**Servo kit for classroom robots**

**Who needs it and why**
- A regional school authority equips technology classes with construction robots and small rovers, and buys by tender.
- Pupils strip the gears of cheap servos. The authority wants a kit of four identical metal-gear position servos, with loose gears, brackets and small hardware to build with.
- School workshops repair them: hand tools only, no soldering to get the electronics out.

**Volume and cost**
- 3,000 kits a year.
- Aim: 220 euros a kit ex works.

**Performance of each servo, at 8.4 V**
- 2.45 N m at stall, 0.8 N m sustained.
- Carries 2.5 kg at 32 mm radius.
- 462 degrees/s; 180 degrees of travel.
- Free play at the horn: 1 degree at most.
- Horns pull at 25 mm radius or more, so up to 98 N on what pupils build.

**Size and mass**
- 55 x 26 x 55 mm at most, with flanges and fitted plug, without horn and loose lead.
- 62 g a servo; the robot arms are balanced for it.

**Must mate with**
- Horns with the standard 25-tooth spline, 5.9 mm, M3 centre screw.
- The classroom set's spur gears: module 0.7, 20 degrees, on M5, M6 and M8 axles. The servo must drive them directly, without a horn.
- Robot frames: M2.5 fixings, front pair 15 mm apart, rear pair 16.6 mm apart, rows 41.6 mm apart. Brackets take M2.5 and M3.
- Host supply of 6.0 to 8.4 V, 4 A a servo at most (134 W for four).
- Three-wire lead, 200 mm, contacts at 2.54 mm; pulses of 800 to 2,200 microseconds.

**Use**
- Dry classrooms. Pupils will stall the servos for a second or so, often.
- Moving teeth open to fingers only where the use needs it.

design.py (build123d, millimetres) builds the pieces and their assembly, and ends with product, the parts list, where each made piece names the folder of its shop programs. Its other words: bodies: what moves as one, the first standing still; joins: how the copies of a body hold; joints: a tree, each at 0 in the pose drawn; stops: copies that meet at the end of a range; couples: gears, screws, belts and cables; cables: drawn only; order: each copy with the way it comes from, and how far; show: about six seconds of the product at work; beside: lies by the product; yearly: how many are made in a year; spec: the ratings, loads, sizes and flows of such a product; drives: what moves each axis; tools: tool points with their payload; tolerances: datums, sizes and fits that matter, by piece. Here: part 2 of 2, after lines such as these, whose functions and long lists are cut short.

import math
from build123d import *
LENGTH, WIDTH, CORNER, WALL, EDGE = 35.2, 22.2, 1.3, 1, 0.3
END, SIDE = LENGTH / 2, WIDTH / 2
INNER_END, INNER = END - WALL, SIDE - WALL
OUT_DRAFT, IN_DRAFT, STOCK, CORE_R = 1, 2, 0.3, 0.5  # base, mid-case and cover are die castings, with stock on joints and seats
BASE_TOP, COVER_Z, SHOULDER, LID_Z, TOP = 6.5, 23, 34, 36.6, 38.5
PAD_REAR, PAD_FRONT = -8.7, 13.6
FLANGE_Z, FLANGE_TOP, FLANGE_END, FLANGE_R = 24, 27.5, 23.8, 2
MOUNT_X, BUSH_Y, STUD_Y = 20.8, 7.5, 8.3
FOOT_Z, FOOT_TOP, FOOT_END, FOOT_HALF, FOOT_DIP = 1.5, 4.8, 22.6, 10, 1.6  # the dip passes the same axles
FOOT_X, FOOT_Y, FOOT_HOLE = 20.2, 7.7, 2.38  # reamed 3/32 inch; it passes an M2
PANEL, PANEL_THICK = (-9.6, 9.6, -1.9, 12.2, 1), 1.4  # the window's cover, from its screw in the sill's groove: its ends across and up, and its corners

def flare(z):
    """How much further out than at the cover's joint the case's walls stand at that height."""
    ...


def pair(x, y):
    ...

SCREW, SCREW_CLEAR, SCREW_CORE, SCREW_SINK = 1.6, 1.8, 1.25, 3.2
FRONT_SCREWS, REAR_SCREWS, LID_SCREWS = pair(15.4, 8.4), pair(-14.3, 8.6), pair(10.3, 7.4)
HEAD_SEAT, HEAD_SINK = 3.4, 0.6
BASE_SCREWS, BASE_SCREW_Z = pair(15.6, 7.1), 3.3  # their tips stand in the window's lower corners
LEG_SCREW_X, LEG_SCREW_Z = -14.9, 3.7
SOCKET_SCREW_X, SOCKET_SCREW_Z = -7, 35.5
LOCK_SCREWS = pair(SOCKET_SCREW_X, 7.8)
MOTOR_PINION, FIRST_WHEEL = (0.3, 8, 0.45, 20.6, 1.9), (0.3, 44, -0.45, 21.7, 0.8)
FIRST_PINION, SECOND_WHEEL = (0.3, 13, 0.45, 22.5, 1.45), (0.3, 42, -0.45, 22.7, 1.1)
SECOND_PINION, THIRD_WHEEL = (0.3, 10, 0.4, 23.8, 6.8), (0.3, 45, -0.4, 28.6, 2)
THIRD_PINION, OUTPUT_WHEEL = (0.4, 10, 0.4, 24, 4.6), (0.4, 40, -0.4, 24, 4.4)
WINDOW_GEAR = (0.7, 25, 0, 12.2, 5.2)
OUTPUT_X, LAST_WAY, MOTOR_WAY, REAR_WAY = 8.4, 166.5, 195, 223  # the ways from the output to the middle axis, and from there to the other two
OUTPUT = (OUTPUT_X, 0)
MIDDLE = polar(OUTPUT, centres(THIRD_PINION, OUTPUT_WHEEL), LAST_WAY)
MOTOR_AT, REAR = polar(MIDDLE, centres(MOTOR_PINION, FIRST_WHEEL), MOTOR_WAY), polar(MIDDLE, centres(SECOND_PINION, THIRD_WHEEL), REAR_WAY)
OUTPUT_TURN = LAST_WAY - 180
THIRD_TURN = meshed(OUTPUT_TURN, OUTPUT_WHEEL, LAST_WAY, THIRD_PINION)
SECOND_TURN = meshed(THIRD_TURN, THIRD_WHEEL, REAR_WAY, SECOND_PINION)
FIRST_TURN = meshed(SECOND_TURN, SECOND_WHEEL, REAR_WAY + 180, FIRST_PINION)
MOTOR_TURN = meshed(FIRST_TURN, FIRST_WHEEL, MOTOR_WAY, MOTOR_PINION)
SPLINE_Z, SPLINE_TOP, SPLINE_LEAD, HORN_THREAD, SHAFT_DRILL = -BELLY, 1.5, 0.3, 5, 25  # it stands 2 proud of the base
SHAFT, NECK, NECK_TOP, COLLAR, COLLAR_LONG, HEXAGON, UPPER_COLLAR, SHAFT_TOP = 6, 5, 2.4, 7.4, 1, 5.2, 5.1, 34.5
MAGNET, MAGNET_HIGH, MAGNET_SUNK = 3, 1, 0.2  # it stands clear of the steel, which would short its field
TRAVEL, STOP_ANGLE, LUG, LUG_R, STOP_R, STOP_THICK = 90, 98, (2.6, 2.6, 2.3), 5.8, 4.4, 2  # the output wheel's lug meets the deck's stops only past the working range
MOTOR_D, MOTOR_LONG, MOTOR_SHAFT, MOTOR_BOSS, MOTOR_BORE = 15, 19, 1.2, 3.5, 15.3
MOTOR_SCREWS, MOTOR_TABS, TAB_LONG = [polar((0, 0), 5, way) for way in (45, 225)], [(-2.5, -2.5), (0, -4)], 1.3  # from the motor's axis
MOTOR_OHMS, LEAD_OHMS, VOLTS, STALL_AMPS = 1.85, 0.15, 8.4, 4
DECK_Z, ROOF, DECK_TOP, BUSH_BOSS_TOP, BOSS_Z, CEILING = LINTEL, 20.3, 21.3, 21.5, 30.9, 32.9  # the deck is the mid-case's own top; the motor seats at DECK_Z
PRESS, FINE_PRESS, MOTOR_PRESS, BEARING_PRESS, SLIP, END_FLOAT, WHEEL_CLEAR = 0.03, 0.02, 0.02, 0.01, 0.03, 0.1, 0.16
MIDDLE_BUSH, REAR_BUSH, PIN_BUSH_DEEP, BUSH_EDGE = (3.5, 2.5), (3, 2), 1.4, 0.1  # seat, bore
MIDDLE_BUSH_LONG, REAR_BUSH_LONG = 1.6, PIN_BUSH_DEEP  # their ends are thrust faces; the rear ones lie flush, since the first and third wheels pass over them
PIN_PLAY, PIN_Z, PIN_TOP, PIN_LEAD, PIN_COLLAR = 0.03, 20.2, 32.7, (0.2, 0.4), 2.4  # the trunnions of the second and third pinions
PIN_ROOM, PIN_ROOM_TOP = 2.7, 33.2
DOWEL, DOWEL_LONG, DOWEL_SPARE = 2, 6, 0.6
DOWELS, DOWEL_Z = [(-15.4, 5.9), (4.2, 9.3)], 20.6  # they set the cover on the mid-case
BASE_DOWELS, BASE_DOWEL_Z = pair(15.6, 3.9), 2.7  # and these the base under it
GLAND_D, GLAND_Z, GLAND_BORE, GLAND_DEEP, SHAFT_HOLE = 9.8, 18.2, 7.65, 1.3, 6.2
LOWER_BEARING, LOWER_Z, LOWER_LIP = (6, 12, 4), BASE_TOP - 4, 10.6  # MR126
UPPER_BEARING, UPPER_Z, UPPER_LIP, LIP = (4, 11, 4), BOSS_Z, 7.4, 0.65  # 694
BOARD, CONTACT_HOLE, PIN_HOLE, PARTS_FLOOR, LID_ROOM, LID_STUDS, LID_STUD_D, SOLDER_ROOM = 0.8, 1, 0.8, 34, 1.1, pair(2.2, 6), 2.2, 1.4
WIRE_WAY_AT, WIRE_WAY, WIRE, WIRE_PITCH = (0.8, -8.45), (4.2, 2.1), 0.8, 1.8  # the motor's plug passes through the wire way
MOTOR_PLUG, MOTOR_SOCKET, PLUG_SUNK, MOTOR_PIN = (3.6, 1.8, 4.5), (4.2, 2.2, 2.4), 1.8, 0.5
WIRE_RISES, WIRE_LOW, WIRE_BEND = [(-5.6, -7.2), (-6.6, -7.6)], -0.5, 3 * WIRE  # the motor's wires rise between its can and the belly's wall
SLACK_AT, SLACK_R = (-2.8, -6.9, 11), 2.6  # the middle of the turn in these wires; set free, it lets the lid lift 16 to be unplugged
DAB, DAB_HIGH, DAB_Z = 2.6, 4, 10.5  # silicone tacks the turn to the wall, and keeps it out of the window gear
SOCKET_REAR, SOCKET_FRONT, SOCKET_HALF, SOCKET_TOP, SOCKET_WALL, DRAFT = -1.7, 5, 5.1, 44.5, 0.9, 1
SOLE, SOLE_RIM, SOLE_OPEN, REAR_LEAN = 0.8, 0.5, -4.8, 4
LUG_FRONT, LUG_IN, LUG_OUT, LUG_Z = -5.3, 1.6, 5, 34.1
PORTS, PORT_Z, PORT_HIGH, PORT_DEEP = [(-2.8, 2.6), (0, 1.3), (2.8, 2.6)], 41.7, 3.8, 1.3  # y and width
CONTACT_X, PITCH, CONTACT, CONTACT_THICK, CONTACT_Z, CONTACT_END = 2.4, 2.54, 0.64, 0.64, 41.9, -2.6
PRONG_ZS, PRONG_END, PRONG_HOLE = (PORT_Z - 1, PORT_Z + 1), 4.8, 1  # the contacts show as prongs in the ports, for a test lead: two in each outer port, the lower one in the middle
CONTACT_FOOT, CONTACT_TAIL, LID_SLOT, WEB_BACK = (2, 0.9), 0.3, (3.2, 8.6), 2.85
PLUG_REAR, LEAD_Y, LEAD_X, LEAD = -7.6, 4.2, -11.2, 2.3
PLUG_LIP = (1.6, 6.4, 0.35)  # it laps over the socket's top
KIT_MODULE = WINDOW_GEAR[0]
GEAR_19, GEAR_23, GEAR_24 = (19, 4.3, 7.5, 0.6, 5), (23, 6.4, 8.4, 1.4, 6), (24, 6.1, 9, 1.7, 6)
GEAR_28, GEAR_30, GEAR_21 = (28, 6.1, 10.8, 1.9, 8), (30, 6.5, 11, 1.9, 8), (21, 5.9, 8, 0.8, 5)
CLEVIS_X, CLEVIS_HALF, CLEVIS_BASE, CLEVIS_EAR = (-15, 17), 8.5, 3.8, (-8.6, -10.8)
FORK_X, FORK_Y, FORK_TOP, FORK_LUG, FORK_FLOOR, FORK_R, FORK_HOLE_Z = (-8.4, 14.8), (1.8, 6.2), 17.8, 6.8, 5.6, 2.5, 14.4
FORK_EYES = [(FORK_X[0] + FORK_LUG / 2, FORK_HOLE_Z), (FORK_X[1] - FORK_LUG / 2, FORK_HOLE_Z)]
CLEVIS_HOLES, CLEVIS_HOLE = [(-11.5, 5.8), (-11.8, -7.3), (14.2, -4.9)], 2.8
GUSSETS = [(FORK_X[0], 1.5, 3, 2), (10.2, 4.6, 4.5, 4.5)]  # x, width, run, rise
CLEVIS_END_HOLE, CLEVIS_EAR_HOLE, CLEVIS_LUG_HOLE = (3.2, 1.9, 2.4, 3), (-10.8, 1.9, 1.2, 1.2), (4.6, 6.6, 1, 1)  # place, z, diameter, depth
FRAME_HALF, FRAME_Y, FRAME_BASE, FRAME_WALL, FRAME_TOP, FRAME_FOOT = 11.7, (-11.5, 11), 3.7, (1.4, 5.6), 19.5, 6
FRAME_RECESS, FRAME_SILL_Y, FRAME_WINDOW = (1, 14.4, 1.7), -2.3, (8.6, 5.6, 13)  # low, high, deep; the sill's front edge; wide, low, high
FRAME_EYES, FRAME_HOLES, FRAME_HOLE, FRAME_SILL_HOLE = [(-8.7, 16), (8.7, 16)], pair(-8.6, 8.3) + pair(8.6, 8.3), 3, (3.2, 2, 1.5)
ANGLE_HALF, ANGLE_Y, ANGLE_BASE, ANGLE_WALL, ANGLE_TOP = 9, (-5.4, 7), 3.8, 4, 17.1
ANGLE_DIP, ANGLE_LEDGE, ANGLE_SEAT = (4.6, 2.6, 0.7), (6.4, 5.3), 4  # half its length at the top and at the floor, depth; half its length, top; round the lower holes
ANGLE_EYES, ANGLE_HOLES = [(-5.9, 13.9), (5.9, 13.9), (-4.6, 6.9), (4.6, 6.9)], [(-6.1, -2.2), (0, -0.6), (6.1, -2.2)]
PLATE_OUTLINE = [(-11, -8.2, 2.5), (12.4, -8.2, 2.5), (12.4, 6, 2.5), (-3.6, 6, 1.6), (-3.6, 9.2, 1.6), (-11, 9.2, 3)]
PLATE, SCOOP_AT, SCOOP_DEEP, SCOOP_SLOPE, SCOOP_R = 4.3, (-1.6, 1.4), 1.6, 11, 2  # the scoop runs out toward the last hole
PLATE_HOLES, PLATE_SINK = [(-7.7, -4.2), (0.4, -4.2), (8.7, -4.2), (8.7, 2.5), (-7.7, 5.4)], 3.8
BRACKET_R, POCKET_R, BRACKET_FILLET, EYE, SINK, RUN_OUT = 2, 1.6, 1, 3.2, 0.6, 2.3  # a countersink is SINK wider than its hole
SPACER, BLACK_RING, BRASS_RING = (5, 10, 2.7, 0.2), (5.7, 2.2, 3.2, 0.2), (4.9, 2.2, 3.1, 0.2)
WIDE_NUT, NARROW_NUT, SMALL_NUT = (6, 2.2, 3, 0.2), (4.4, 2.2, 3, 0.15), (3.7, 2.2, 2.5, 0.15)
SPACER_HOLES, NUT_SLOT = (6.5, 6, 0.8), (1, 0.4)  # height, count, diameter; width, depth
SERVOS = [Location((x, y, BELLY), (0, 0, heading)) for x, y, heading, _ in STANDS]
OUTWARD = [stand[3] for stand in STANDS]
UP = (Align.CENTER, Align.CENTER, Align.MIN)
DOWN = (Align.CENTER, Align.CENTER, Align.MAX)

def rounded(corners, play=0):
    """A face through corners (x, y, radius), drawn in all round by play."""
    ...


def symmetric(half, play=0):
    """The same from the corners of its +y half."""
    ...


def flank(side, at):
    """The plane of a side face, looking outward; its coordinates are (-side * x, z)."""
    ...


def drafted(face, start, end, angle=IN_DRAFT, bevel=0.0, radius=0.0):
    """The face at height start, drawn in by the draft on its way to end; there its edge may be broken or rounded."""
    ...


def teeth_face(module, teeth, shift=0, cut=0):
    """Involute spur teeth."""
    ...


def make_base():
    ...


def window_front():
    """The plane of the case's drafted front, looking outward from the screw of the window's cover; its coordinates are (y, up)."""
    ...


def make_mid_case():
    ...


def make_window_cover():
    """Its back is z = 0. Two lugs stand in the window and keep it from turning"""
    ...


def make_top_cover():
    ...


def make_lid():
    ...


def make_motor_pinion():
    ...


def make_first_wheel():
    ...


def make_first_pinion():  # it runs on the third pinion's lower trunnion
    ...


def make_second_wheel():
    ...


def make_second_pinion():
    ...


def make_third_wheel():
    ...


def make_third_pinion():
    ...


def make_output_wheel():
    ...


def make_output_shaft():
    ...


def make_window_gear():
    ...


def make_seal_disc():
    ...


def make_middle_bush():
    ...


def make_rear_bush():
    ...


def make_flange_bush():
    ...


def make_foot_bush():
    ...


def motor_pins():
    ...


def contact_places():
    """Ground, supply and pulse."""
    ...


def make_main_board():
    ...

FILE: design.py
def keyed_box(long, wide, high):
    """The motor's plug; the chamfers on one side let it in one way only."""
    with BuildPart() as box:
        with Locations((*WIRE_WAY_AT, LID_Z - MOTOR_SOCKET[2] + PLUG_SUNK)):
            Box(long, wide, high, align=DOWN)
        for side, size in ((0, 0.3), (-1, 0.6)):
            chamfer(box.edges().filter_by(Axis.Z).group_by(Axis.Y)[side], size)
    return box.part


def make_motor_socket():
    with BuildPart() as socket:
        with Locations((*WIRE_WAY_AT, LID_Z)):
            Box(*MOTOR_SOCKET, align=DOWN)
        add(keyed_box(*MOTOR_PLUG), mode=Mode.SUBTRACT)
        with Locations([(x, y, LID_Z + BOARD + 0.2) for x, y in motor_pins()]):
            Cylinder(MOTOR_PIN / 2, BOARD + MOTOR_SOCKET[2], align=DOWN)
    return socket.part


def make_motor_plug():
    with BuildPart() as part:
        add(keyed_box(*MOTOR_PLUG))
        with Locations([(x, y, LID_Z) for x, y in motor_pins()]):
            Hole((MOTOR_PIN - FINE_PRESS) / 2, MOTOR_SOCKET[2])
    return part.part


def make_silicone_dab():
    with BuildPart() as dab:
        Cylinder(DAB / 2, DAB_HIGH, align=UP)
        fillet(dab.edges().sort_by(Axis.Z)[-1], WIRE)
    return dab.part


def socket_front():
    """All in front of the socket's rear face, which leans so that the mould shuts there at an angle"""
    with BuildPart() as front:
        with Locations(Location((SOCKET_REAR, 0, TOP + SOLE), (0, REAR_LEAN, 0))):
            Box(20, 20, 20, align=(Align.MIN, Align.CENTER, Align.CENTER))
        with Locations((0, 0, TOP + SOLE)):
            Box(20, 20, 20, align=DOWN)
    return front.part


def socket_room():
    """The hollow of the socket, open below and toward the plug."""
    with BuildPart() as room:
        add(drafted(symmetric([(x, SOCKET_HALF - SOCKET_WALL, 0.4) for x in (SOLE_OPEN, WEB_BACK)]), TOP, SOCKET_TOP - SOCKET_WALL, DRAFT, radius=0.25))
        add(socket_front(), mode=Mode.INTERSECT)
    return room.part


def socket_ports():
    """The three ports in the socket's front, with holes in their backs for the contacts' prongs."""
    with BuildPart() as ports:
        with BuildSketch(Plane.YZ.offset(SOCKET_FRONT)):
            for y, wide in PORTS:
                with Locations((y, PORT_Z)):
                    RectangleRounded(wide, PORT_HIGH, 0.25)
        extrude(amount=-PORT_DEEP, taper=DRAFT)
        with BuildSketch(Plane.YZ.offset(SOCKET_FRONT - PORT_DEEP)), Locations([(y, z) for _, y in contact_places() for z in PRONG_ZS[:2 if y else 1]]):
            Circle(PRONG_HOLE / 2)
        extrude(amount=-PORT_DEEP)
    return ports.part


def socket_moulding():
    with BuildPart() as socket:
        add(drafted(symmetric([(x, SOCKET_HALF + SOLE_RIM, 0.5) for x in (PAD_REAR, SOCKET_FRONT + SOLE_RIM)]), TOP, TOP + SOLE, DRAFT))
        add(drafted(symmetric([(SOCKET_REAR - 1, SOCKET_HALF, 0.5), (SOCKET_FRONT, SOCKET_HALF, 0.5)]), TOP + SOLE, SOCKET_TOP, DRAFT, 0.2))
        add(socket_front(), mode=Mode.INTERSECT)
        for side in (-1, 1):  # the lugs for the side screws
            lug = [(PAD_REAR, LUG_IN, 0.3), (PAD_REAR, LUG_OUT, 0.3), (LUG_FRONT, LUG_OUT, 1.1), (LUG_FRONT, LUG_IN, 0.3)]
            add(drafted(rounded([(x, side * y, r) for x, y, r in lug]), TOP, LUG_Z, DRAFT))
        add([socket_room(), socket_ports()], mode=Mode.SUBTRACT)
    return socket.part


def make_socket():
    with BuildPart() as socket:
        add(socket_moulding())
        with Locations(Plane.XZ), Locations((SOCKET_SCREW_X, SOCKET_SCREW_Z)):
            Hole(SCREW / 2)
    return socket.part


def contact_corners(outer):
    """In the servo's x and z: the tail, the foot that stands on the board, the prongs, and the pin for the plug."""
    half, back, front, foot, tail, point = CONTACT / 2, CONTACT_X - CONTACT / 2, CONTACT_X + CONTACT / 2, LID_Z + BOARD, LID_Z - CONTACT_TAIL, 0.3
    (wide, high), (low, top) = CONTACT_FOOT, PRONG_ZS
    upper = [(front, top - half, 0.1), (PRONG_END, top - half, point), (PRONG_END, top + half, point), (back, top + half, point), (back, CONTACT_Z + half, point)]
    return [(back, tail, point), (front, tail, point), (front, foot, 0), (CONTACT_X + wide / 2, foot, point), (CONTACT_X + wide / 2, foot + high, point), (front, foot + high, 0.1),
            (front, low - half, 0.1), (PRONG_END, low - half, point), (PRONG_END, low + half, point), (front, low + half, 0.1),
            *(upper if outer else [(front, CONTACT_Z + half, point)]), (CONTACT_END, CONTACT_Z + half, point), (CONTACT_END, CONTACT_Z - half, point), (back, CONTACT_Z - half, point),
            (back, foot + high, 0.1), (CONTACT_X - wide / 2, foot + high, point), (CONTACT_X - wide / 2, foot, point), (back, foot, 0)]


def contact_blade(outer):
    with BuildPart() as blade:
        extrude(rounded(contact_corners(outer)), CONTACT_THICK)
    return blade.part


def make_contact():
    return contact_blade(outer=True)


def make_middle_contact():
    return contact_blade(outer=False)


def plug(side):
    """The lead's moulded plug; the lead leaves on that side."""
    floor, top, long = TOP + SOLE, SOCKET_TOP + 0.4, SOCKET_REAR - PLUG_REAR
    with BuildPart() as part:
        with Locations(((PLUG_REAR + SOCKET_REAR) / 2, 0, floor)):
            Box(long, 2 * SOCKET_HALF, top - floor, align=UP)
            chamfer(part.edges(), 0.2)
        with BuildPart() as boot:
            with Locations(((PLUG_REAR + SOCKET_REAR) / 2, side * (LEAD_Y + 0.3), floor)):
                Box(long, 3.8, top + 0.2 - floor, align=UP)
            chamfer(boot.edges(), 0.3)
        with Locations((PLUG_REAR + 2.7, side * (LEAD_Y + 0.3), top + 0.2)):  # the latch key
            Box(3.6, 2.2, 0.6, mode=Mode.SUBTRACT)
            Box(1.6, 1.2, 0.6)
        lap, wide, thick = PLUG_LIP
        with Locations((SOCKET_REAR, side * (wide / 2 + 0.2 - SOCKET_HALF), top)):
            Box(2 * lap, wide, thick, align=DOWN)
        with Locations((PLUG_REAR + 2.9, -side * 3.6, top)):  # the grip
            Box(4, 1.2, 0.4, mode=Mode.SUBTRACT)
        with Locations((SOCKET_REAR, 0, CONTACT_Z)):  # the nose
            Box(3.2, 7.7, 2.6, align=(Align.MIN, Align.CENTER, Align.CENTER))
        with Locations(Plane((PLUG_REAR, side * LEAD_Y, CONTACT_Z), z_dir=(-1, 0, 0))):  # the strain relief with its two ribs
            Cylinder(2.1, PLUG_REAR - LEAD_X, align=UP)
            with Locations((0, 0, 1.8), (0, 0, 3)):
                Torus(2.1, 0.5)
        with Locations([(CONTACT_END - 0.4, k * PITCH, CONTACT_Z) for k in (-1, 0, 1)]):
            Box(6, CONTACT_THICK - FINE_PRESS, CONTACT, align=(Align.MIN, Align.CENTER, Align.CENTER), mode=Mode.SUBTRACT)
    return part.part


def make_left_plug():
    return plug(-1)


def make_right_plug():
    return plug(1)


def make_motor():  # its front face is z = 0
    with BuildPart() as motor:
        Cylinder(MOTOR_D / 2, MOTOR_LONG, align=DOWN)
        chamfer(motor.edges().filter_by(GeomType.CIRCLE), 0.3)
        Cylinder(MOTOR_BOSS / 2, 0.8, align=UP)
        with Locations([(x, y, -MOTOR_LONG) for x, y in MOTOR_TABS]):
            Cylinder(0.5, TAB_LONG, align=DOWN)
        with Locations((0, 0, -3.4)):
            Cylinder(6.8, MOTOR_LONG - 5.4, align=DOWN, mode=Mode.SUBTRACT)
        Hole(MOTOR_SHAFT / 2 + 0.02, MOTOR_LONG - 0.5)
        with Locations(MOTOR_SCREWS):
            Hole(SCREW / 2, 3)
    return motor.part


def make_motor_rotor():
    with BuildPart() as rotor:
        with Locations((0, 0, 0.6 - MOTOR_LONG)):
            Cylinder(MOTOR_SHAFT / 2, MOTOR_LONG - 0.6 + MOTOR_PINION[3] + MOTOR_PINION[4] - DECK_Z, align=UP)
        with Locations((0, 0, -3.5)):
            Cylinder(6.6, MOTOR_LONG - 5.6, align=DOWN)
    return rotor.part


# ---------------------------------------------------------------- standard parts

def ring(outside, high, bore=0, edge=0.0):
    with BuildPart() as part:
        Cylinder(outside / 2, high, align=UP)
        if bore:
            Hole(bore / 2)
        if edge:
            chamfer(part.edges().filter_by(GeomType.CIRCLE), edge)
    return part.part


def inner_ring(bore, outside, wide):
    return ring(bore + 0.3 * (outside - bore), wide, bore, 0.05)


def outer_ring(bore, outside, wide):
    """With its balls and cage or seals, which stand back from the faces."""
    with BuildPart() as part:
        add(ring(outside, wide, outside - 0.3 * (outside - bore), 0.05))
        with Locations((0, 0, 0.15)):
            add(ring(outside - 0.2, wide - 0.3, bore + 0.3 * (outside - bore) + 0.06))
    return part.part


def make_shaft_seal():
    with BuildPart() as seal:
        Torus(SHAFT / 2 + 0.5, 0.5)
    return seal.part


def screw(d, long, head, high, kind, drive):
    """kind: pan, cap, sunk or set; drive: a hexagon's width, or 0 for a cross recess."""
    r, big = d / 2, head / 2
    crown = {"pan": [(r, 0), (big, 0), (big, 0.45 * high), (0.86 * big, 0.78 * high), (0.6 * big, high), (0, high)],
             "cap": [(r, 0), (big, 0), (big, 0.88 * high), (big - 0.12 * high, high), (0, high)],
             "sunk": [(r, r - big), (big, 0), (0, 0)], "set": [(r, 0), (0, 0)]}[kind]
    with BuildPart() as part:
        with BuildSketch(Plane.XZ):
            Polygon((0, -long), (0.76 * r, -long), (r, 0.24 * r - long), *crown, align=None)
        revolve(axis=Axis.Z)
        with BuildSketch(Plane.XY.offset(high)):
            if drive:
                RegularPolygon(drive / 2, 6, major_radius=False)
            else:
                Rectangle(0.56 * head, 0.14 * head)
                Rectangle(0.14 * head, 0.56 * head)
        extrude(amount=-max(0.55 * high, 0.4 * d), mode=Mode.SUBTRACT)
    return part.part


# ---------------------------------------------------------------- loose gears and brackets

def kit_gear(teeth, wide, hub, hub_high, bore):
    with BuildPart() as gear:
        Cylinder(hub / 2, wide + hub_high, align=UP)
        Hole(bore / 2)
        chamfer(gear.faces().sort_by(Axis.Z)[-1].edges(), EDGE)
        with BuildSketch():
            add(teeth_face(KIT_MODULE, teeth))
            Circle(bore / 2, mode=Mode.SUBTRACT)
        extrude(amount=wide)
    return gear.part


def make_gear_19():
    return kit_gear(*GEAR_19)


def make_gear_21():
    return kit_gear(*GEAR_21)


def make_gear_23():
    return kit_gear(*GEAR_23)


def make_gear_24():
    return kit_gear(*GEAR_24)


def make_gear_28():
    return kit_gear(*GEAR_28)


def make_gear_30():
    return kit_gear(*GEAR_30)


def make_spacer():
    high, count, d = SPACER_HOLES
    with BuildPart() as spacer:
        add(ring(*SPACER))
        with Locations([Location((0, 0, high), (0, 0, 360 * k / count)) * Rot(0, 90, 0) for k in range(count // 2)]):
            Hole(d / 2)
    return spacer.part


def make_black_ring():
    return ring(*BLACK_RING)


def make_brass_ring():
    return ring(*BRASS_RING)


def round_nut(*sizes):
    """Slotted for a forked driver in its outer face, as DIN 546"""
    with BuildPart() as nut:
        add(ring(*sizes))
        Box(2 * sizes[0], *NUT_SLOT, align=UP, mode=Mode.SUBTRACT)
    return nut.part


def make_wide_nut():
    return round_nut(*WIDE_NUT)


def make_narrow_nut():
    return round_nut(*NARROW_NUT)


def make_small_nut():
    return round_nut(*SMALL_NUT)


def upright(front, back, face, plain):
    """A wall from a face drawn in x and z. Its edges are broken down to the height plain, where the cutter must leave off"""
    with BuildPart() as part:
        extrude(Plane.XZ.offset(-back) * face, back - front)
        chamfer([edge for end in (0, -1) for edge in part.faces().sort_by(Axis.Y)[end].edges()], EDGE)
        with BuildPart() as root:
            extrude(Plane.XZ.offset(-back) * face, back - front)
            split(bisect_by=Plane.XY.offset(plain), keep=Keep.BOTTOM)
    return part.part


def sunk_holes(plane, places, d, deep):
    """What countersunk holes take out, from that plane."""
    with BuildPart() as holes:
        with Locations(plane), Locations(places):
            Cylinder(d / 2, deep, align=DOWN)
            Cone(d / 2, (d + SINK) / 2, SINK / 2, align=DOWN)
    return holes.part


def root_fillet(x0, x1, y, z, way):
    """The fillet along x between a floor at z and a wall at y that looks toward way."""
    with BuildPart() as part:
        with BuildSketch(Plane.YZ.offset(x0)):
            with Locations((y + way * BRACKET_FILLET / 2, z + BRACKET_FILLET / 2)):
                Rectangle(BRACKET_FILLET, BRACKET_FILLET)
            with Locations((y + way * BRACKET_FILLET, z + BRACKET_FILLET)):
                Circle(BRACKET_FILLET, mode=Mode.SUBTRACT)
        extrude(amount=x1 - x0)
    return part.part


def make_clevis_bracket():
    (x0, x1), (ear_x, ear_y), (f0, f1) = CLEVIS_X, CLEVIS_EAR, FORK_X
    with BuildPart() as clevis:
        extrude(rounded([(x0, CLEVIS_HALF, 1.5), (x0, ear_y, BRACKET_R), (ear_x, ear_y, 0.6), (ear_x, -CLEVIS_HALF, 1.6), (x1, -CLEVIS_HALF, 1.5), (x1, CLEVIS_HALF, 1.5)]), CLEVIS_BASE)
        chamfer(clevis.faces().sort_by(Axis.Z)[-1].edges(), EDGE)
        fork = [(f0, CLEVIS_BASE, 0), (f0, FORK_TOP, BRACKET_R), (f0 + FORK_LUG, FORK_TOP, BRACKET_R), (f0 + FORK_LUG, FORK_FLOOR, FORK_R),
                (f1 - FORK_LUG, FORK_FLOOR, FORK_R), (f1 - FORK_LUG, FORK_TOP, BRACKET_R), (f1, FORK_TOP, BRACKET_R), (f1, CLEVIS_BASE, 0)]
        add(upright(*FORK_Y, rounded(fork), CLEVIS_BASE + GUSSETS[1][3] + BRACKET_FILLET))
        add(root_fillet(f0 + GUSSETS[0][1], GUSSETS[1][0], FORK_Y[0], CLEVIS_BASE, -1))
        for x, wide, run, rise in GUSSETS:
            with BuildSketch(Plane.YZ.offset(x)):
                Polygon((FORK_Y[0] - run, CLEVIS_BASE), (FORK_Y[0], CLEVIS_BASE), (FORK_Y[0], CLEVIS_BASE + rise), align=None)
            extrude(amount=wide)
        add(sunk_holes(Plane.XY.offset(CLEVIS_BASE), CLEVIS_HOLES, CLEVIS_HOLE, CLEVIS_BASE), mode=Mode.SUBTRACT)
        add(sunk_holes(Plane.XZ.offset(-FORK_Y[0]), FORK_EYES, EYE, FORK_Y[1] - FORK_Y[0]), mode=Mode.SUBTRACT)
        for x, (y, z, d, deep) in ((x0, CLEVIS_END_HOLE), (f0, CLEVIS_LUG_HOLE)):
            with Locations(Plane((x, y, z), z_dir=(-1, 0, 0))):
                Cylinder(d / 2, deep, align=DOWN, mode=Mode.SUBTRACT)
        x, z, d, deep = CLEVIS_EAR_HOLE
        with Locations(Plane((x, ear_y, z), z_dir=(0, -1, 0))):
            Cylinder(d / 2, deep, align=DOWN, mode=Mode.SUBTRACT)
    return clevis.part


def coved_pocket(face, floor):
    """What a pocket in a wall's front takes out, from a face drawn in x and z; it meets its floor in a cove."""
    with BuildPart() as pocket:
        extrude(Plane.XZ.offset(-floor) * face, 20)
        fillet(pocket.faces().sort_by(Axis.Y)[-1].edges(), BRACKET_FILLET)
    return pocket.part


def frame_recess_face():
    inner, (low, high, _) = FRAME_HALF - FRAME_FOOT, FRAME_RECESS
    return rounded([(x, z, POCKET_R) for x, z in ((-inner, low), (inner, low), (inner, high), (-inner, high))])


def make_frame_bracket():
    half, inner, (front, back), floor = FRAME_HALF, FRAME_HALF - FRAME_FOOT, FRAME_WALL, FRAME_WALL[0] + FRAME_RECESS[2]
    with BuildPart() as frame:
        foot = [(inner, back + BRACKET_FILLET, POCKET_R), (inner, FRAME_Y[1], BRACKET_R), (half, FRAME_Y[1], BRACKET_R), (half, FRAME_Y[0], 2.5), (inner, FRAME_Y[0], 2.5), (inner, FRAME_SILL_Y, POCKET_R)]
        extrude(rounded(foot + [(-x, y, r) for x, y, r in reversed(foot)]), FRAME_BASE)
        chamfer(frame.faces().sort_by(Axis.Z)[-1].edges(), EDGE)
        add(upright(front, back, rounded([(-half, 0, 0), (-half, FRAME_TOP, BRACKET_R), (half, FRAME_TOP, BRACKET_R), (half, 0, 0)]), FRAME_BASE + RUN_OUT))
        add([root_fillet(-half, half, front, FRAME_BASE, -1), root_fillet(-half, half, back, FRAME_BASE, 1)])
        add(coved_pocket(frame_recess_face(), floor), mode=Mode.SUBTRACT)  # it steps the window, and leaves a low sill between the feet
        wide, low, high = FRAME_WINDOW
        with BuildSketch(Plane.XZ):
            with Locations((0, (low + high) / 2)):
                RectangleRounded(wide, high - low, POCKET_R)
        extrude(amount=-FRAME_Y[1], mode=Mode.SUBTRACT)
        add(sunk_holes(Plane.XZ.offset(-front), FRAME_EYES, EYE, back - front), mode=Mode.SUBTRACT)
        add(sunk_holes(Plane.XY.offset(FRAME_BASE), FRAME_HOLES, FRAME_HOLE, FRAME_BASE), mode=Mode.SUBTRACT)
        z, d, deep = FRAME_SILL_HOLE
        with Locations(Plane((0, floor, z), z_dir=(0, -1, 0))):
            Hole(d / 2, deep)
    return frame.part


def angle_relief_face():
    """The wall's front is cut back to here; the ledge under the lower holes stays."""
    (long, top), far = ANGLE_LEDGE, ANGLE_HALF + 3
    half = [(far, ANGLE_TOP + 3, POCKET_R), (far, ANGLE_BASE, POCKET_R), (long + 1, ANGLE_BASE, POCKET_R), (long - 0.5, top, 1)]
    return rounded(half + [(-x, z, r) for x, z, r in reversed(half)])


def make_angle_bracket():
    half, (front, back), (brow, floor, dip), ledge = ANGLE_HALF, ANGLE_Y, ANGLE_DIP, ANGLE_WALL - BRACKET_FILLET
    side = [(half, 0, 0), (half, ANGLE_TOP, BRACKET_R), (brow, ANGLE_TOP, 4), (floor, ANGLE_TOP - dip, 4)]
    with BuildPart() as angle:
        extrude(rounded([(-half, front, 1.5), (half, front, 1.5), (half, back, 0), (-half, back, 0)]), ANGLE_BASE)
        chamfer(angle.faces().sort_by(Axis.Z)[-1].edges(), EDGE)
        with Locations((0, ledge, 0)):
            Box(2 * half, BRACKET_FILLET, ANGLE_LEDGE[1] + BRACKET_FILLET, align=(Align.CENTER, Align.MIN, Align.MIN))
        add(coved_pocket(angle_relief_face(), ANGLE_WALL), mode=Mode.SUBTRACT)
        add(upright(ANGLE_WALL, back, rounded(side + [(-x, z, r) for x, z, r in reversed(side)]), ANGLE_BASE + RUN_OUT))
        add(sunk_holes(Plane.XZ.offset(-ANGLE_WALL), ANGLE_EYES, EYE, back - ANGLE_WALL), mode=Mode.SUBTRACT)
        with Locations(Plane.XZ.offset(-ANGLE_WALL)), Locations(ANGLE_EYES):  # the seats round the lower holes run through the ledge
            Cylinder(ANGLE_SEAT / 2, BRACKET_FILLET, align=UP, mode=Mode.SUBTRACT)
        add(sunk_holes(Plane.XY.offset(ANGLE_BASE), ANGLE_HOLES, 3, ANGLE_BASE), mode=Mode.SUBTRACT)  # M3
    return angle.part


def make_step_plate():
    with BuildPart() as plate:
        extrude(rounded(PLATE_OUTLINE), PLATE)
        chamfer(plate.faces().sort_by(Axis.Z)[-1].edges(), EDGE)
        with BuildPart(Location((*SCOOP_AT, PLATE - SCOOP_DEEP + SCOOP_R), (0, -SCOOP_SLOPE, 0)), mode=Mode.SUBTRACT) as scoop:
            with Locations((-SCOOP_R,) * 3):
                Box(20, 20, 10, align=Align.MIN)
            fillet(scoop.edges(), SCOOP_R)
        with Locations(Plane.XY.offset(PLATE)), Locations(PLATE_HOLES):  # M3
            CounterSinkHole(1.5, PLATE_SINK / 2, PLATE, 90)
    return plate.part


# ---------------------------------------------------------------- the kit

# Screws that aren't in the shop's list: thread, length, head, head height, kind, hexagon
SUNK = {long: (SCREW, long, SCREW_SINK, 0, "sunk", 0) for long in (4, 5, 10)}
STUD, COPPER_SCREW = (2.5, 15, 3.8, 0.7, "cap", 1.3), (3, 6, 5, 1.3, "cap", 2)
LONG_SCREW, SOCKET_HEAD_SCREW = (3, 12, 6, 2.4, "pan", 0), (3, 8, 5.5, 2, "cap", 2)
WINDOW_SCREW = (SCREW, 5, 3.2, 1.3, "pan", 0)


def each(part, *places):
    """A copy at each of these places in each servo."""
    return [at * (place if isinstance(place, Location) else Pos(*place)) * part for at in SERVOS for place in places]


def at_level(places, z):
    return [(x, y, z) for x, y in places]


def facing_bushes(place, long):
    """In the deck and in the cover."""
    proud = long - PIN_BUSH_DEEP
    return Pos(*place, BUSH_BOSS_TOP + proud), Pos(*place, BOSS_Z - proud) * Rot(180, 0, 0)


def from_sides(x, z):
    return [flank(side, SIDE + flare(z)).location * Pos(-side * x, z) for side in (-1, 1)]


def on_chamber_wall(x, z):
    """On the drafted wall beside the motor's wires, looking inward."""
    return Pos(x, (z - BASE_TOP + STOCK) * math.tan(math.radians(IN_DRAFT)) - INNER - flare(BASE_TOP), z) * Rot(-90 - IN_DRAFT, 0, 0)


def lying(x, y, heading, long, head, tip):
    """A screw on the floor: the rim of its head at x, y, and its tip or nut toward heading."""
    tilt = math.atan((head - tip) / 2 / long)
    return Pos(x, y, head / 2 * math.cos(tilt)) * Rot(0, 0, heading) * Rot(0, math.degrees(tilt) - 90, 0)


LONG_AT = lying(-33.2, -49, 60, 12, 6, WIDE_NUT[0])
SOCKET_HEAD_AT = lying(-21.8, -56.4, 64, 8, 5.5, NARROW_NUT[0])
NUTTED_AT = [lying(-14.1, 159.1, -53, 10, 5, SMALL_NUT[0]), lying(79.2, 71.2, 121, 6, 5, SMALL_NUT[0]), lying(88.5, 74.3, 118, 8, 4.5, SMALL_NUT[0])]
BARE_AT = [lying(6.9, 162.5, -96, 7.7, 5, 2.5), lying(15, 161.3, -102, 9.7, 5, 2.5)]

if __name__ == "__main__":
    foot_bush, stud = make_foot_bush(), screw(*STUD)
    left_plug, right_plug, gear_28, small_nut = make_left_plug(), make_right_plug(), make_gear_28(), make_small_nut()
    pan_10, brass_ring, copper_screw = screw(2.5, 10, 5, 2.1, "pan", 0), make_brass_ring(), screw(*COPPER_SCREW)
    blades = [Pos(0, y + CONTACT_THICK / 2) * Rot(90, 0, 0) for _, y in contact_places()]
    studs = each(stud, *at_level(pair(-MOUNT_X, STUD_Y), FLANGE_TOP))
    assembly = Compound(children=[
        *each(make_base(), (0, 0, 0)),  # Base
        *each(make_mid_case(), (0, 0, 0)),  # Mid-case
        *each(make_top_cover(), (0, 0, 0)),  # Top cover
        *each(make_lid(), (0, 0, 0)),  # Lid
        *each(make_motor(), (*MOTOR_AT, DECK_Z)),  # Motor
        *each(make_motor_rotor(), (*MOTOR_AT, DECK_Z)),  # Motor rotor
        *each(make_motor_pinion(), Location((*MOTOR_AT, MOTOR_PINION[3]), MOTOR_TURN)),  # Motor pinion
        *each(make_first_wheel(), Location((*MIDDLE, FIRST_WHEEL[3]), FIRST_TURN)),  # First wheel
        *each(make_first_pinion(), Location((*MIDDLE, FIRST_PINION[3]), FIRST_TURN)),  # First pinion
        *each(make_second_wheel(), Location((*REAR, SECOND_WHEEL[3]), SECOND_TURN)),  # Second wheel
        *each(make_second_pinion(), Location((*REAR, SECOND_PINION[3]), SECOND_TURN)),  # Second pinion
        *each(make_third_wheel(), Location((*MIDDLE, THIRD_WHEEL[3]), THIRD_TURN)),  # Third wheel
        *each(make_third_pinion(), Location((*MIDDLE, THIRD_PINION[3]), THIRD_TURN)),  # Third pinion
        *each(make_output_wheel(), Location((*OUTPUT, OUTPUT_WHEEL[3]), OUTPUT_TURN)),  # Output wheel
        *each(make_output_shaft(), Location((*OUTPUT, 0), OUTPUT_TURN)),  # Output shaft
        *each(make_window_gear(), Location((*OUTPUT, WINDOW_GEAR[3]), OUTPUT_TURN)),  # Window gear
        *each(make_seal_disc(), (*OUTPUT, WINDOW_GEAR[3] + WINDOW_GEAR[4])),  # Seal disc
        *each(make_shaft_seal(), (*OUTPUT, GLAND_Z + GLAND_DEEP / 2)),  # Shaft seal
        *each(ring(MAGNET, MAGNET_HIGH, 0, 0.05), (*OUTPUT, SHAFT_TOP - MAGNET_SUNK)),  # Magnet
        *each(inner_ring(*LOWER_BEARING), (*OUTPUT, LOWER_Z)),  # Lower inner ring
        *each(outer_ring(*LOWER_BEARING), (*OUTPUT, LOWER_Z)),  # Lower outer ring
        *each(inner_ring(*UPPER_BEARING), (*OUTPUT, UPPER_Z)),  # Upper inner ring
        *each(outer_ring(*UPPER_BEARING), (*OUTPUT, UPPER_Z)),  # Upper outer ring
        *each(make_middle_bush(), *facing_bushes(MIDDLE, MIDDLE_BUSH_LONG)),  # Middle bush
        *each(make_rear_bush(), *facing_bushes(REAR, REAR_BUSH_LONG)),  # Rear bush
        *each(ring(PIN_ROOM, PIN_ROOM_TOP - PIN_TOP - 2 * END_FLOAT), *at_level([MIDDLE, REAR], PIN_TOP + 2 * END_FLOAT)),  # Grease
        *each(ring(DOWEL, DOWEL_LONG, 0, 0.2), *at_level(DOWELS, DOWEL_Z), *at_level(BASE_DOWELS, BASE_DOWEL_Z)),  # Dowel
        *each(make_flange_bush(), *at_level(pair(MOUNT_X, BUSH_Y), FLANGE_TOP)),  # Flange bush
        *[at * Pos(FOOT_X, side * FOOT_Y, FOOT_TOP) * foot_bush for at, side in zip(SERVOS, OUTWARD)],  # Foot bush
        *studs[:2],  # Black stud
        *studs[2:],  # Copper stud
        *each(make_main_board(), (0, 0, LID_Z)),  # Main board
        *each(make_motor_socket(), (0, 0, 0)),  # Motor socket
        *each(make_motor_plug(), (0, 0, 0)),  # Motor plug
        *each(make_silicone_dab(), on_chamber_wall(SLACK_AT[0] + SLACK_R, DAB_Z)),  # Silicone dab
        *each(make_contact(), *blades[::2]),  # Contact
        *each(make_middle_contact(), blades[1]),  # Middle contact
        *each(make_socket(), (0, 0, 0)),  # Socket
        *[at * left_plug for at in SERVOS[0::2]],  # Left plug
        *[at * right_plug for at in SERVOS[1::2]],  # Right plug
        *each(screw(SCREW, 14, 3.2, 1.3, "pan", 0), *at_level(FRONT_SCREWS, SHOULDER - HEAD_SINK)),  # Front screw
        *each(screw(SCREW, 14, 3, 1.6, "cap", 1.5), *at_level(REAR_SCREWS, SHOULDER)),  # Rear screw
        *each(screw(SCREW, 8, 3, 1.6, "cap", 1.5), *[Pos(x, y, BASE_SCREW_Z) * Rot(180, 0, 0) for x, y in BASE_SCREWS]),  # Base screw
        *each(screw(*SUNK[4]), *[Pos(*MOTOR_AT, DECK_TOP) * Pos(*place) for place in MOTOR_SCREWS]),  # Motor screw
        *each(screw(*SUNK[4]), *at_level(LID_SCREWS, TOP)),  # Lid screw
        *each(screw(*SUNK[5]), *from_sides(LEG_SCREW_X, LEG_SCREW_Z)),  # Leg screw
        *each(screw(*SUNK[10]), *from_sides(SOCKET_SCREW_X, SOCKET_SCREW_Z)),  # Socket screw
        *each(screw(SCREW, 2, SCREW, 0, "set", 0.7), *at_level(LOCK_SCREWS, SOCKET_SCREW_Z + SCREW / 2 + 2)),  # Lock screw
        *each(make_window_cover(), window_front().location),  # Window cover
        *each(screw(*WINDOW_SCREW), window_front().location * Pos(0, 0, PANEL_THICK)),  # Window screw
        Location((35, -40.4, 0)) * make_gear_19(),  # Gear 19-1
        Location((51.5, -27.6, 0)) * make_gear_21(),  # Gear 21-1
        Location((-82.3, 58.1, 0)) * make_gear_23(),  # Gear 23-1

        Location((-78.7, 25.8, 0)) * make_gear_24(),  # Gear 24-1
        *[Location(place) * gear_28 for place in ((-67.4, -3.7, 0), (-49, -30.2, 0))],  # Gear 28
        Location((67.8, -3.4, 0)) * make_gear_30(),  # Gear 30-1
        Location((-72.9, 95.4, 0), 52) * make_clevis_bracket(),  # Clevis bracket-1
        Location((73.5, 101, 0), -44.5) * make_frame_bracket(),  # Frame bracket-1
        Location((77.1, 26.2, 0), -34) * make_angle_bracket(),  # Angle bracket-1
        Location((16, -51.1, 0), -50) * make_step_plate(),  # Step plate-1
        Location((-6.8, 166.4, 0), 14) * make_spacer(),  # Spacer-1
        Location((-16.7, -40.5, 0)) * make_black_ring(),  # Black ring-1
        *[Location(place) * brass_ring for place in ((-7.2, -42.1, 0), (86.1, 63.1, 0))],  # Brass ring
        *[Pos(x, y, COPPER_SCREW[3]) * Rot(180, 0, 0) * copper_screw for x, y in ((-8.2, -57.1), (-0.1, 151.2))],  # Copper screw
        LONG_AT * screw(*LONG_SCREW),  # Screw M3x12-1
        LONG_AT * Pos(0, 0, -12) * make_wide_nut(),  # Wide nut-1
        SOCKET_HEAD_AT * screw(*SOCKET_HEAD_SCREW),  # Screw M3x8-1
        SOCKET_HEAD_AT * Pos(0, 0, -8) * make_narrow_nut(),  # Narrow nut-1
        *[at * pan_10 for at in (NUTTED_AT[0], BARE_AT[1])],  # Screw M2.5x10
        NUTTED_AT[1] * screw(2.5, 6, 5, 2.1, "pan", 0),  # Screw M2.5x6-1
        NUTTED_AT[2] * screw(2.5, 8, 4.5, 2.5, "cap", 2),  # Cap screw M2.5x8-1
        BARE_AT[0] * screw(2.5, 8, 5, 2.1, "pan", 0),  # Screw M2.5x8-1
        *[at * Pos(0, 0, -long) * small_nut for at, long in zip(NUTTED_AT, (10, 6, 8))],  # Small nut
    ])


# ---------------------------------------------------------------- the product

def made(name, material, finish, **more):
    return {name: {"folder": name.lower().replace(" ", "_").replace("-", "_"), "material": material, "finish": finish, **more}}


def bought_screw(name, sizes, pitch, finish):
    d, long, head, _, kind, _ = sizes
    return {"bought": name, "material": "steel", "finish": finish,
            "threads": [{"male": True, "d": d, "pitch": pitch, "from": [0, 0, (d - head) / 2 if kind == "sunk" else 0], "to": [0, 0, -long]}]}


def female(d, pitch, start, end):
    return {"male": False, "d": d, "pitch": pitch, "from": list(start), "to": list(end)}


ALLOY, CAST_ALLOY, GEAR_ALLOY = "aluminium 6061-T6", "magnesium AZ91D", "aluminium 7075-T6"
GREY, DARK, SILVER = "#86857f paint", "#3b3d41 paint", "#a3a29e anodised aluminium"
KIT_STEEL, FREE_CUTTING = "steel C45", "free-cutting steel 11SMnPb30"
HARD, TOUGH, BRASS, BRONZE, BLACK = "case-hardening steel 16MnCr5", "alloy steel 42CrMo4", "brass C360", "phosphor bronze", "blackened steel"
MOTOR = f"coreless DC motor {MOTOR_D} x {MOTOR_LONG}, {VOLTS} V, {MOTOR_OHMS} ohm, 2.9 mN m/A, 26000 rpm"
LOWER, UPPER = "ball bearing MR126-2RS 6 x 12 x 4", "ball bearing 694-ZZ 4 x 11 x 4"
pieces = {
    **made("Base", CAST_ALLOY, GREY), **made("Mid-case", CAST_ALLOY, DARK), **made("Top cover", CAST_ALLOY, GREY), **made("Lid", ALLOY, GREY),
    **made("Window gear", GEAR_ALLOY, "#a5a096 anodised aluminium"), **made("Contact", "copper", "tin"), **made("Middle contact", "copper", "tin"),
    **made("Motor pinion", TOUGH, "steel"), **made("First wheel", BRASS, "brass"), **made("First pinion", TOUGH, "steel"),
    **made("Second wheel", HARD, "steel"), **made("Second pinion", HARD, "steel"), **made("Third wheel", HARD, "steel"),
    **made("Third pinion", HARD, "steel"), **made("Output wheel", HARD, "steel"), **made("Output shaft", HARD, "steel"),
    **made("Seal disc", ALLOY, SILVER), **made("Middle bush", BRONZE, "bronze"), **made("Rear bush", BRONZE, "bronze"),
    **made("Flange bush", BRASS, "copper"), **made("Foot bush", BRASS, "brass"),
    **made("Main board", "FR4", "green plastic"), **made("Socket", "PA6-GF30", "#2a2a2c plastic"), **made("Window cover", "PA6-GF30", "#2a2a2c plastic"),
    **{name: piece for teeth in (19, 21, 23, 24, 28, 30) for name, piece in made(f"Gear {teeth}", KIT_STEEL, "steel").items()},
    **made("Clevis bracket", ALLOY, SILVER), **made("Frame bracket", ALLOY, SILVER),
    **made("Angle bracket", ALLOY, SILVER), **made("Step plate", ALLOY, SILVER), **made("Brass ring", BRASS, "brass"),
    **{name: piece for part in ("Spacer", "Black ring", "Wide nut", "Narrow nut", "Small nut") for name, piece in made(part, FREE_CUTTING, BLACK).items()},
    "Motor": {"bought": MOTOR, "material": "steel", "finish": "zinc steel", "grams": 11, "threads": [female(SCREW, 0.35, (x, y, 0), (x, y, -3)) for x, y in MOTOR_SCREWS]},
    "Motor rotor": {"bought": MOTOR, "material": "copper", "finish": "copper", "grams": 2},
    "Lower inner ring": {"bought": LOWER, "material": "steel", "finish": "steel", "grams": 0.5},
    "Lower outer ring": {"bought": LOWER, "material": "steel", "finish": "steel", "grams": 1.15},
    "Upper inner ring": {"bought": UPPER, "material": "steel", "finish": "steel", "grams": 0.45},
    "Upper outer ring": {"bought": UPPER, "material": "steel", "finish": "steel", "grams": 1.25},
    "Shaft seal": {"bought": "ORING 6x1"}, "Dowel": {"bought": "ISO2338 2x6"},
    "Magnet": {"bought": "disc magnet N35 3 x 1, magnetised across", "material": "steel", "finish": "nickel", "grams": 0.05},
    # All teeth, trunnions and the O-ring are greased as they go in; only the store over each trunnion is drawn
    "Grease": {"bought": "low-friction gear grease, synthetic with PTFE, NLGI 2", "material": "grease", "finish": "white plastic", "grams": 0.002},
    "Silicone dab": {"bought": "neutral-cure silicone adhesive for electronics", "material": "silicone", "finish": "white plastic", "grams": 0.02},
    "Motor socket": {"bought": "keyed board socket 1 x 2, 1.8 mm, 4 A", "material": "PA6", "finish": "white plastic", "grams": 0.04},
    "Motor plug": {"bought": "keyed crimp plug 1 x 2, 1.8 mm, 4 A", "material": "PA6", "finish": "white plastic", "grams": 0.04},
    "Left plug": {"bought": "3-pin servo plug 4 A with 200 mm silicone lead, left exit", "material": "PA6", "finish": "#2a2a2c plastic", "grams": 3},
    "Right plug": {"bought": "3-pin servo plug 4 A with 200 mm silicone lead, right exit", "material": "PA6", "finish": "#2a2a2c plastic", "grams": 3},
    "Front screw": {"bought": "ISO7045 M1.6x14", "finish": "steel"}, "Rear screw": {"bought": "ISO4762 M1.6x14", "finish": BLACK},
    "Base screw": {"bought": "ISO4762 M1.6x8", "finish": "steel"}, "Lock screw": {"bought": "ISO4026 M1.6x2", "finish": BLACK},
    **{name: bought_screw(f"countersunk screw ISO 7046 M1.6 x {long}", SUNK[long], 0.35, "steel")
       for name, long in (("Motor screw", 4), ("Lid screw", 4), ("Leg screw", 5), ("Socket screw", 10))},
    "Black stud": bought_screw("ultra-low head socket screw M2.5 x 15, black", STUD, 0.45, BLACK),
    "Copper stud": bought_screw("ultra-low head socket screw M2.5 x 15, copper plated", STUD, 0.45, "copper"),
    "Copper screw": bought_screw("low head socket screw M3 x 6, copper plated", COPPER_SCREW, 0.5, "copper"),
    "Window screw": bought_screw("pan head screw ISO 7045 M1.6 x 5", WINDOW_SCREW, 0.35, "steel"),
    "Screw M3x12": bought_screw("pan head screw DIN 7985 M3 x 12", LONG_SCREW, 0.5, BLACK),
    "Screw M3x8": bought_screw("low head socket screw DIN 7984 M3 x 8", SOCKET_HEAD_SCREW, 0.5, BLACK),
    **{f"Screw M2.5x{long}": {"bought": f"ISO7045 M2.5x{long}", "finish": BLACK} for long in (6, 8, 10)},
    "Cap screw M2.5x8": {"bought": "ISO4762 M2.5x8", "finish": BLACK},
}

bodies, joints, couples, stops, joins, drives, tools, cables, order = {"frame": []}, [], [], [], [], [], [], [], []
LAST_MESH, THIRD_MESH, SECOND_MESH, FIRST_MESH = (-wheel[1] / pinion[1] for wheel, pinion in (
    (OUTPUT_WHEEL, THIRD_PINION), (THIRD_WHEEL, SECOND_PINION), (SECOND_WHEEL, FIRST_PINION), (FIRST_WHEEL, MOTOR_PINION)))  # together 320 : 1
LOOPS = [(42.6, (-22.7, 12.6, 42.6)), (41.9, (-23.2, 13, 39.7)), (41.2, (-23.4, 13.2, 36.8))]  # each turn of the lead: its height at the plug, and its middle
LOOP_R, LOOP_LEAN = 8.6, 0.24

HORN = 32  # the radius at which the rated torque carries the payload


def motor_wire(k):
    """Points and headings: from a tab out of the belly, once round beside the motor, and up the wire way to the plug"""
    (x, y, z), tab, apart = SLACK_AT, Vector(*MOTOR_AT, DECK_Z - MOTOR_LONG - TAB_LONG + WIRE / 2) + Vector(MOTOR_TABS[1 - k]), WIRE + 0.05
    turn = [((x + SLACK_R * math.cos(t), y - apart * (k + t / math.pi), z + SLACK_R * math.sin(t)), (-math.sin(t), -0.1, math.cos(t))) for t in (q * math.pi / 2 for q in range(5))]
    pin, rise = motor_pins()[k], Vector(*WIRE_RISES[k], WIRE_LOW)
    along = Vector(rise.X - tab.X, rise.Y - tab.Y).normalized()
    return [(tuple(tab), tuple(along)), (tuple(rise - along * WIRE_BEND), tuple(along)), ((*WIRE_RISES[k], WIRE_LOW + WIRE_BEND), (0, 0, 1)), *turn,
            ((*pin, DECK_Z), (0, 0, 1)), ((*pin, LID_Z - MOTOR_SOCKET[2] + PLUG_SUNK - MOTOR_PLUG[2]), (0, 0, 1))]


# Supply: 6.0 to 8.4 V from the host, 3.92 A a servo at stall, by the lead, the plug and the contacts (4 A) to the board. The host fuses this rail, and its
# stop button cuts it. One regulator on the board makes 4 V (20 mA) for the controller, the lower gates and the angle sensor.
# Motor: by a red and a black wire (0.2 mm2) and a keyed plug (4 A) to a bridge of four MOSFETs (12 A) over a shunt with its amplifier. Each gate has its own line, so the
# controller sets a dead time (10 us), and resistors hold all four off in reset. With wires and bridge the stalled motor is 2.1 ohm and would draw 4 A.
# The controller holds it to 3.9 A, 11.3 mN m. The greased gears pass on 70% of 320 times that, 2.53 N m.
# Controller: ATtiny816. From the shunt and a thermistor on the board it reckons the winding's heat: it allows the stall current for one second
# and 1.3 A (0.84 N m) for good, and at 110 C it shuts the bridge off until the motor has cooled. It slows the output before each end of the range.
# Angle: the magnet on the output shaft faces the MT6701, which the controller reads over I2C. At the end of assembly a command on the pulse line has
# each servo feel for its two stops and store their middle as its zero, so the magnet may sit at any angle. Pulse: lead, contact, 2k2, controller.
for n, (at, out) in enumerate(zip(SERVOS, OUTWARD), 1):
    def one(name):
        return f"{name}-{n}"

    def some(name, count=2):
        return [f"{name}-{(n - 1) * count + k + 1}" for k in range(count)]

    def spot(*point):
        return list((at * Pos(*point)).position)

    def way(*vector):
        return list((Vector(spot(*vector)) - at.position).normalized())

    def put(copies, vector=(0, 0, 1), travel=45):
        return {"put": copies if isinstance(copies, list) else [copies], "from": way(*vector), "travel": travel}

    def group(name, first, *steps):
        return {"group": f"{name} {n}", "steps": [{"put": first}, *steps]}

    above, below, behind, ahead = (0, 0, 1), (0, 0, -1), (-1, 0, 0), tuple(window_front().z_dir)
    deck_bushes, cover_bushes = (list(bushes) for bushes in zip(some("Middle bush"), some("Rear bush")))
    deck_dowels, base_dowels, contacts = some("Dowel", 4)[:2], some("Dowel", 4)[2:], [*some("Contact"), one("Middle contact")]
    lead_plug = f"{'Left' if out < 0 else 'Right'} plug-{(n + 1) // 2}"
    ear_studs = ["Black stud-1", "Black stud-2"] if n == 1 else [f"Copper stud-{2 * n - 3}", f"Copper stud-{2 * n - 2}"]
    output, third, second, first, rotor = (f"{name} {n}" for name in ("output", "third gear", "second gear", "first gear", "rotor"))
    for body, place, copies in ((output, OUTPUT, ("Output shaft", "Window gear", "Output wheel", "Magnet", "Seal disc", "Lower inner ring", "Upper inner ring")),
                                (third, MIDDLE, ("Third pinion", "Third wheel")), (second, REAR, ("Second pinion", "Second wheel")),
                                (first, MIDDLE, ("First pinion", "First wheel")), (rotor, MOTOR_AT, ("Motor rotor", "Motor pinion"))):
        bodies[body] = [one(name) for name in copies]
        joints.append({"name": body, "type": "hinge", "on": "frame", "moves": body, "at": spot(*place, COVER_Z), "axis": [0, 0, 1], **({"range": [-TRAVEL, TRAVEL]} if body == output else {})})
    for follower, driver, ratio, small, large in ((third, output, LAST_MESH, "Third pinion", "Output wheel"), (second, third, THIRD_MESH, "Second pinion", "Third wheel"),
                                                  (first, second, SECOND_MESH, "First pinion", "Second wheel"), (rotor, first, FIRST_MESH, "Motor pinion", "First wheel")):
        couples.append({"follows": follower, "drive": driver, "ratio": ratio, "between": [one(small), one(large)]})
    stops += [{"joint": output, "at": end, "between": [one("Output wheel"), one("Mid-case")]} for end in (-STOP_ANGLE, STOP_ANGLE)]
    drives.append({"joint": output, "by": [one("Motor"), one("Motor rotor")], "rated": 0.8, "peak": 2.45, "speed": 462, "brake": False})
    tools.append({"on": one("Output shaft"), "at": spot(OUTPUT_X + HORN, 0, SPLINE_Z), "payload_kg": 2.5})  # on the user's 25T horn
    joins += [[one(a), one(b), how] for a, b, how in (
        ("Motor pinion", "Motor rotor", "press"), ("Lower outer ring", "Base", "press"), ("Upper outer ring", "Top cover", "press"), ("Foot bush", "Base", "press"),
        ("Lower inner ring", "Output shaft", "press"), ("Upper inner ring", "Output shaft", "press"),  # a push fit by hand
        ("First pinion", "First wheel", "press"), ("Second pinion", "Second wheel", "press"), ("Third pinion", "Third wheel", "press"),
        ("Output wheel", "Output shaft", "press"), ("Window gear", "Output shaft", "press"),  # stubs and hexagons carry the torque, and the press leaves them no play
        ("Magnet", "Output shaft", "glue"), ("Silicone dab", "Mid-case", "glue"), ("Motor socket", "Main board", "solder"))]
    joins += [[copy, one(seat), "press"] for seat, copies in (("Mid-case", deck_bushes + deck_dowels), ("Base", base_dowels), ("Top cover", cover_bushes + some("Flange bush"))) for copy in copies]
    joins += [[contact, one("Main board"), "solder"] for contact in contacts]
    joins += [*[[lead_plug, contact, "press"] for contact in contacts], [one("Motor plug"), one("Motor socket"), "press"]]  # sprung sockets grip the pins, and pull off by hand
    # Every screw of the case takes a medium thread lock

    for k, colour in enumerate(("black", "red")):
        cables.append({"d": WIRE, "finish": f"{colour} plastic", "through": [["frame", spot(*point), way(*heading)] for point, heading in motor_wire(k)]})
    for tie_z, (x, y, z) in LOOPS:
        tie, middle = Vector(LEAD_X, out * LEAD_Y, tie_z), Vector(x, out * y, z)
        along = (middle - tie).normalized()
        across, free = along.cross(Vector(LOOP_LEAN, out * LOOP_LEAN, 1.4)).normalized(), math.acos(LOOP_R / (middle - tie).length)
        turns = [free + k * (2 * math.pi - 2 * free) / 5 for k in range(6)]
        arc = [(middle + (across * math.sin(t) - along * math.cos(t)) * LOOP_R, across * math.cos(t) + along * math.sin(t)) for t in turns]
        cables.append({"d": LEAD, "finish": "black rubber", "through": [["frame", spot(*p), way(*d)] for p, d in [(tie, arc[0][1]), *arc, (tie, arc[-1][1])]]})

    order += [
        put(one("Mid-case")), put(deck_bushes + deck_dowels), put(one("Shaft seal"), below),
        *[{"put": [one(name)], "path": [[4.5 * v for v in way(*behind)], [0, 0, -20]]} for name in ("Seal disc", "Window gear")],  # up behind the sill, then forward into the window
        put(one("Output shaft"), below),
        group("motor", [one("Motor"), one("Motor rotor")], put(one("Motor pinion"))), put(f"@motor {n}", below), put(some("Motor screw")),
        *[group(f"{name.lower()} gear", [one(f"{name} pinion")], put(one(f"{name} wheel"), side)) for name, side in (("First", below), ("Second", below), ("Third", above))],
        put(f"@first gear {n}"), put(one("Output wheel")), put(f"@second gear {n}"), put(f"@third gear {n}"), put(one("Magnet")),
        group("cover", [one("Top cover")], {"put": some("Grease"), "in_place": "poured"}, put(cover_bushes, below),
              put([one("Upper outer ring"), one("Upper inner ring")], below), put(some("Flange bush"))),
        put(f"@cover {n}"), put(some("Front screw") + some("Rear screw")),
        group("lid", [one("Main board")], put(one("Motor socket"), below), put(one("Lid")), put(contacts),
              {"put": [one("Socket")], "path": [[(PRONG_END - WEB_BACK + 0.1) * v for v in way(1, 0, 0)], [0, 0, 20]]}, put(one("Motor plug"), below)),
        put(f"@lid {n}"), put(some("Lid screw")),
        {"put": [one("Silicone dab")], "in_place": "poured"},  # from below, where the wires are drawn down and laid in their turn
        group("base", [one("Base")], put([one("Lower outer ring"), one("Lower inner ring")]), put([one("Foot bush"), *base_dowels])),
        put(f"@base {n}", below), put(some("Base screw"), below),
        *[put([leg, socket], (0, side, 0), 10) for leg, socket, side in zip(some("Leg screw"), some("Socket screw"), (-1, 1))],
        put(some("Lock screw") + ear_studs), put(one("Window cover"), ahead, 10), put(one("Window screw"), ahead, 10), put(lead_plug, behind, 15),
    ]

LOOSE = ["Gear 19-1", "Gear 21-1", "Gear 23-1", "Gear 24-1", "Gear 28-1", "Gear 28-2", "Gear 30-1", "Clevis bracket-1", "Frame bracket-1", "Angle bracket-1", "Step plate-1",
         "Spacer-1", "Black ring-1", "Brass ring-1", "Brass ring-2", "Copper screw-1", "Copper screw-2", "Screw M3x12-1", "Screw M3x8-1", "Screw M2.5x10-1", "Screw M2.5x10-2",
         "Screw M2.5x6-1", "Cap screw M2.5x8-1", "Screw M2.5x8-1"]
NUTS = list(zip(("Wide nut-1", "Narrow nut-1", "Small nut-1", "Small nut-2", "Small nut-3"), (LONG_AT, SOCKET_HEAD_AT, *NUTTED_AT)))
order += [{"put": LOOSE, "from": [0, 0, 1], "travel": 50},
          *[{"put": [nut], "from": list((at * Pos(0, 0, -1)).position - at.position), "travel": 3} for nut, at in NUTS]]
OUTPUTS = [f"output {n + 1}" for n in range(len(SERVOS))]

# The milled press seats, and the bushes that go into them, are gauged
tolerances = {
    **{name: {"features": [{"at": [*place, z], "size": "H7"} for place in (MIDDLE, REAR)]}
       for name, z in (("Mid-case", BUSH_BOSS_TOP - PIN_BUSH_DEEP / 2), ("Top cover", BOSS_Z + PIN_BUSH_DEEP / 2))},
    **{name: {"features": [{"at": [(seat + PRESS) / 2, 0, -PIN_BUSH_DEEP / 2], "size": "h7"}]} for name, (seat, _) in (("Middle bush", MIDDLE_BUSH), ("Rear bush", REAR_BUSH))},
    "Motor pinion": {"features": [{"at": [0, 0, MOTOR_PINION[4] / 2], "size": "H6"}]},
}

product = {
    "name": "Metal-gear servo kit", "yearly": 3000, "pieces": pieces, "bodies": bodies, "joins": joins, "joints": joints, "couples": couples, "stops": stops,
    "drives": drives, "tools": tools, "cables": cables, "order": order, "tolerances": tolerances, "beside": LOOSE + [nut for nut, _ in NUTS],
    "show": [{"move": dict(zip(OUTPUTS, angles)), "seconds": 1.5} for angles in ((80, -80, 80, -80), (-80, 80, -80, 80), (60, 20, -20, -60), (0, 0, 0, 0))],
    # Vents and ports are open, and the window's cover doesn't seal, so the servo is for dry rooms and has no splash rating
    "spec": {"grams": 4 * 62, "volts": VOLTS, "watts": 4 * VOLTS * STALL_AMPS, "loads": [{"joint": name, "newton_metres": 2.45} for name in OUTPUTS]},
}
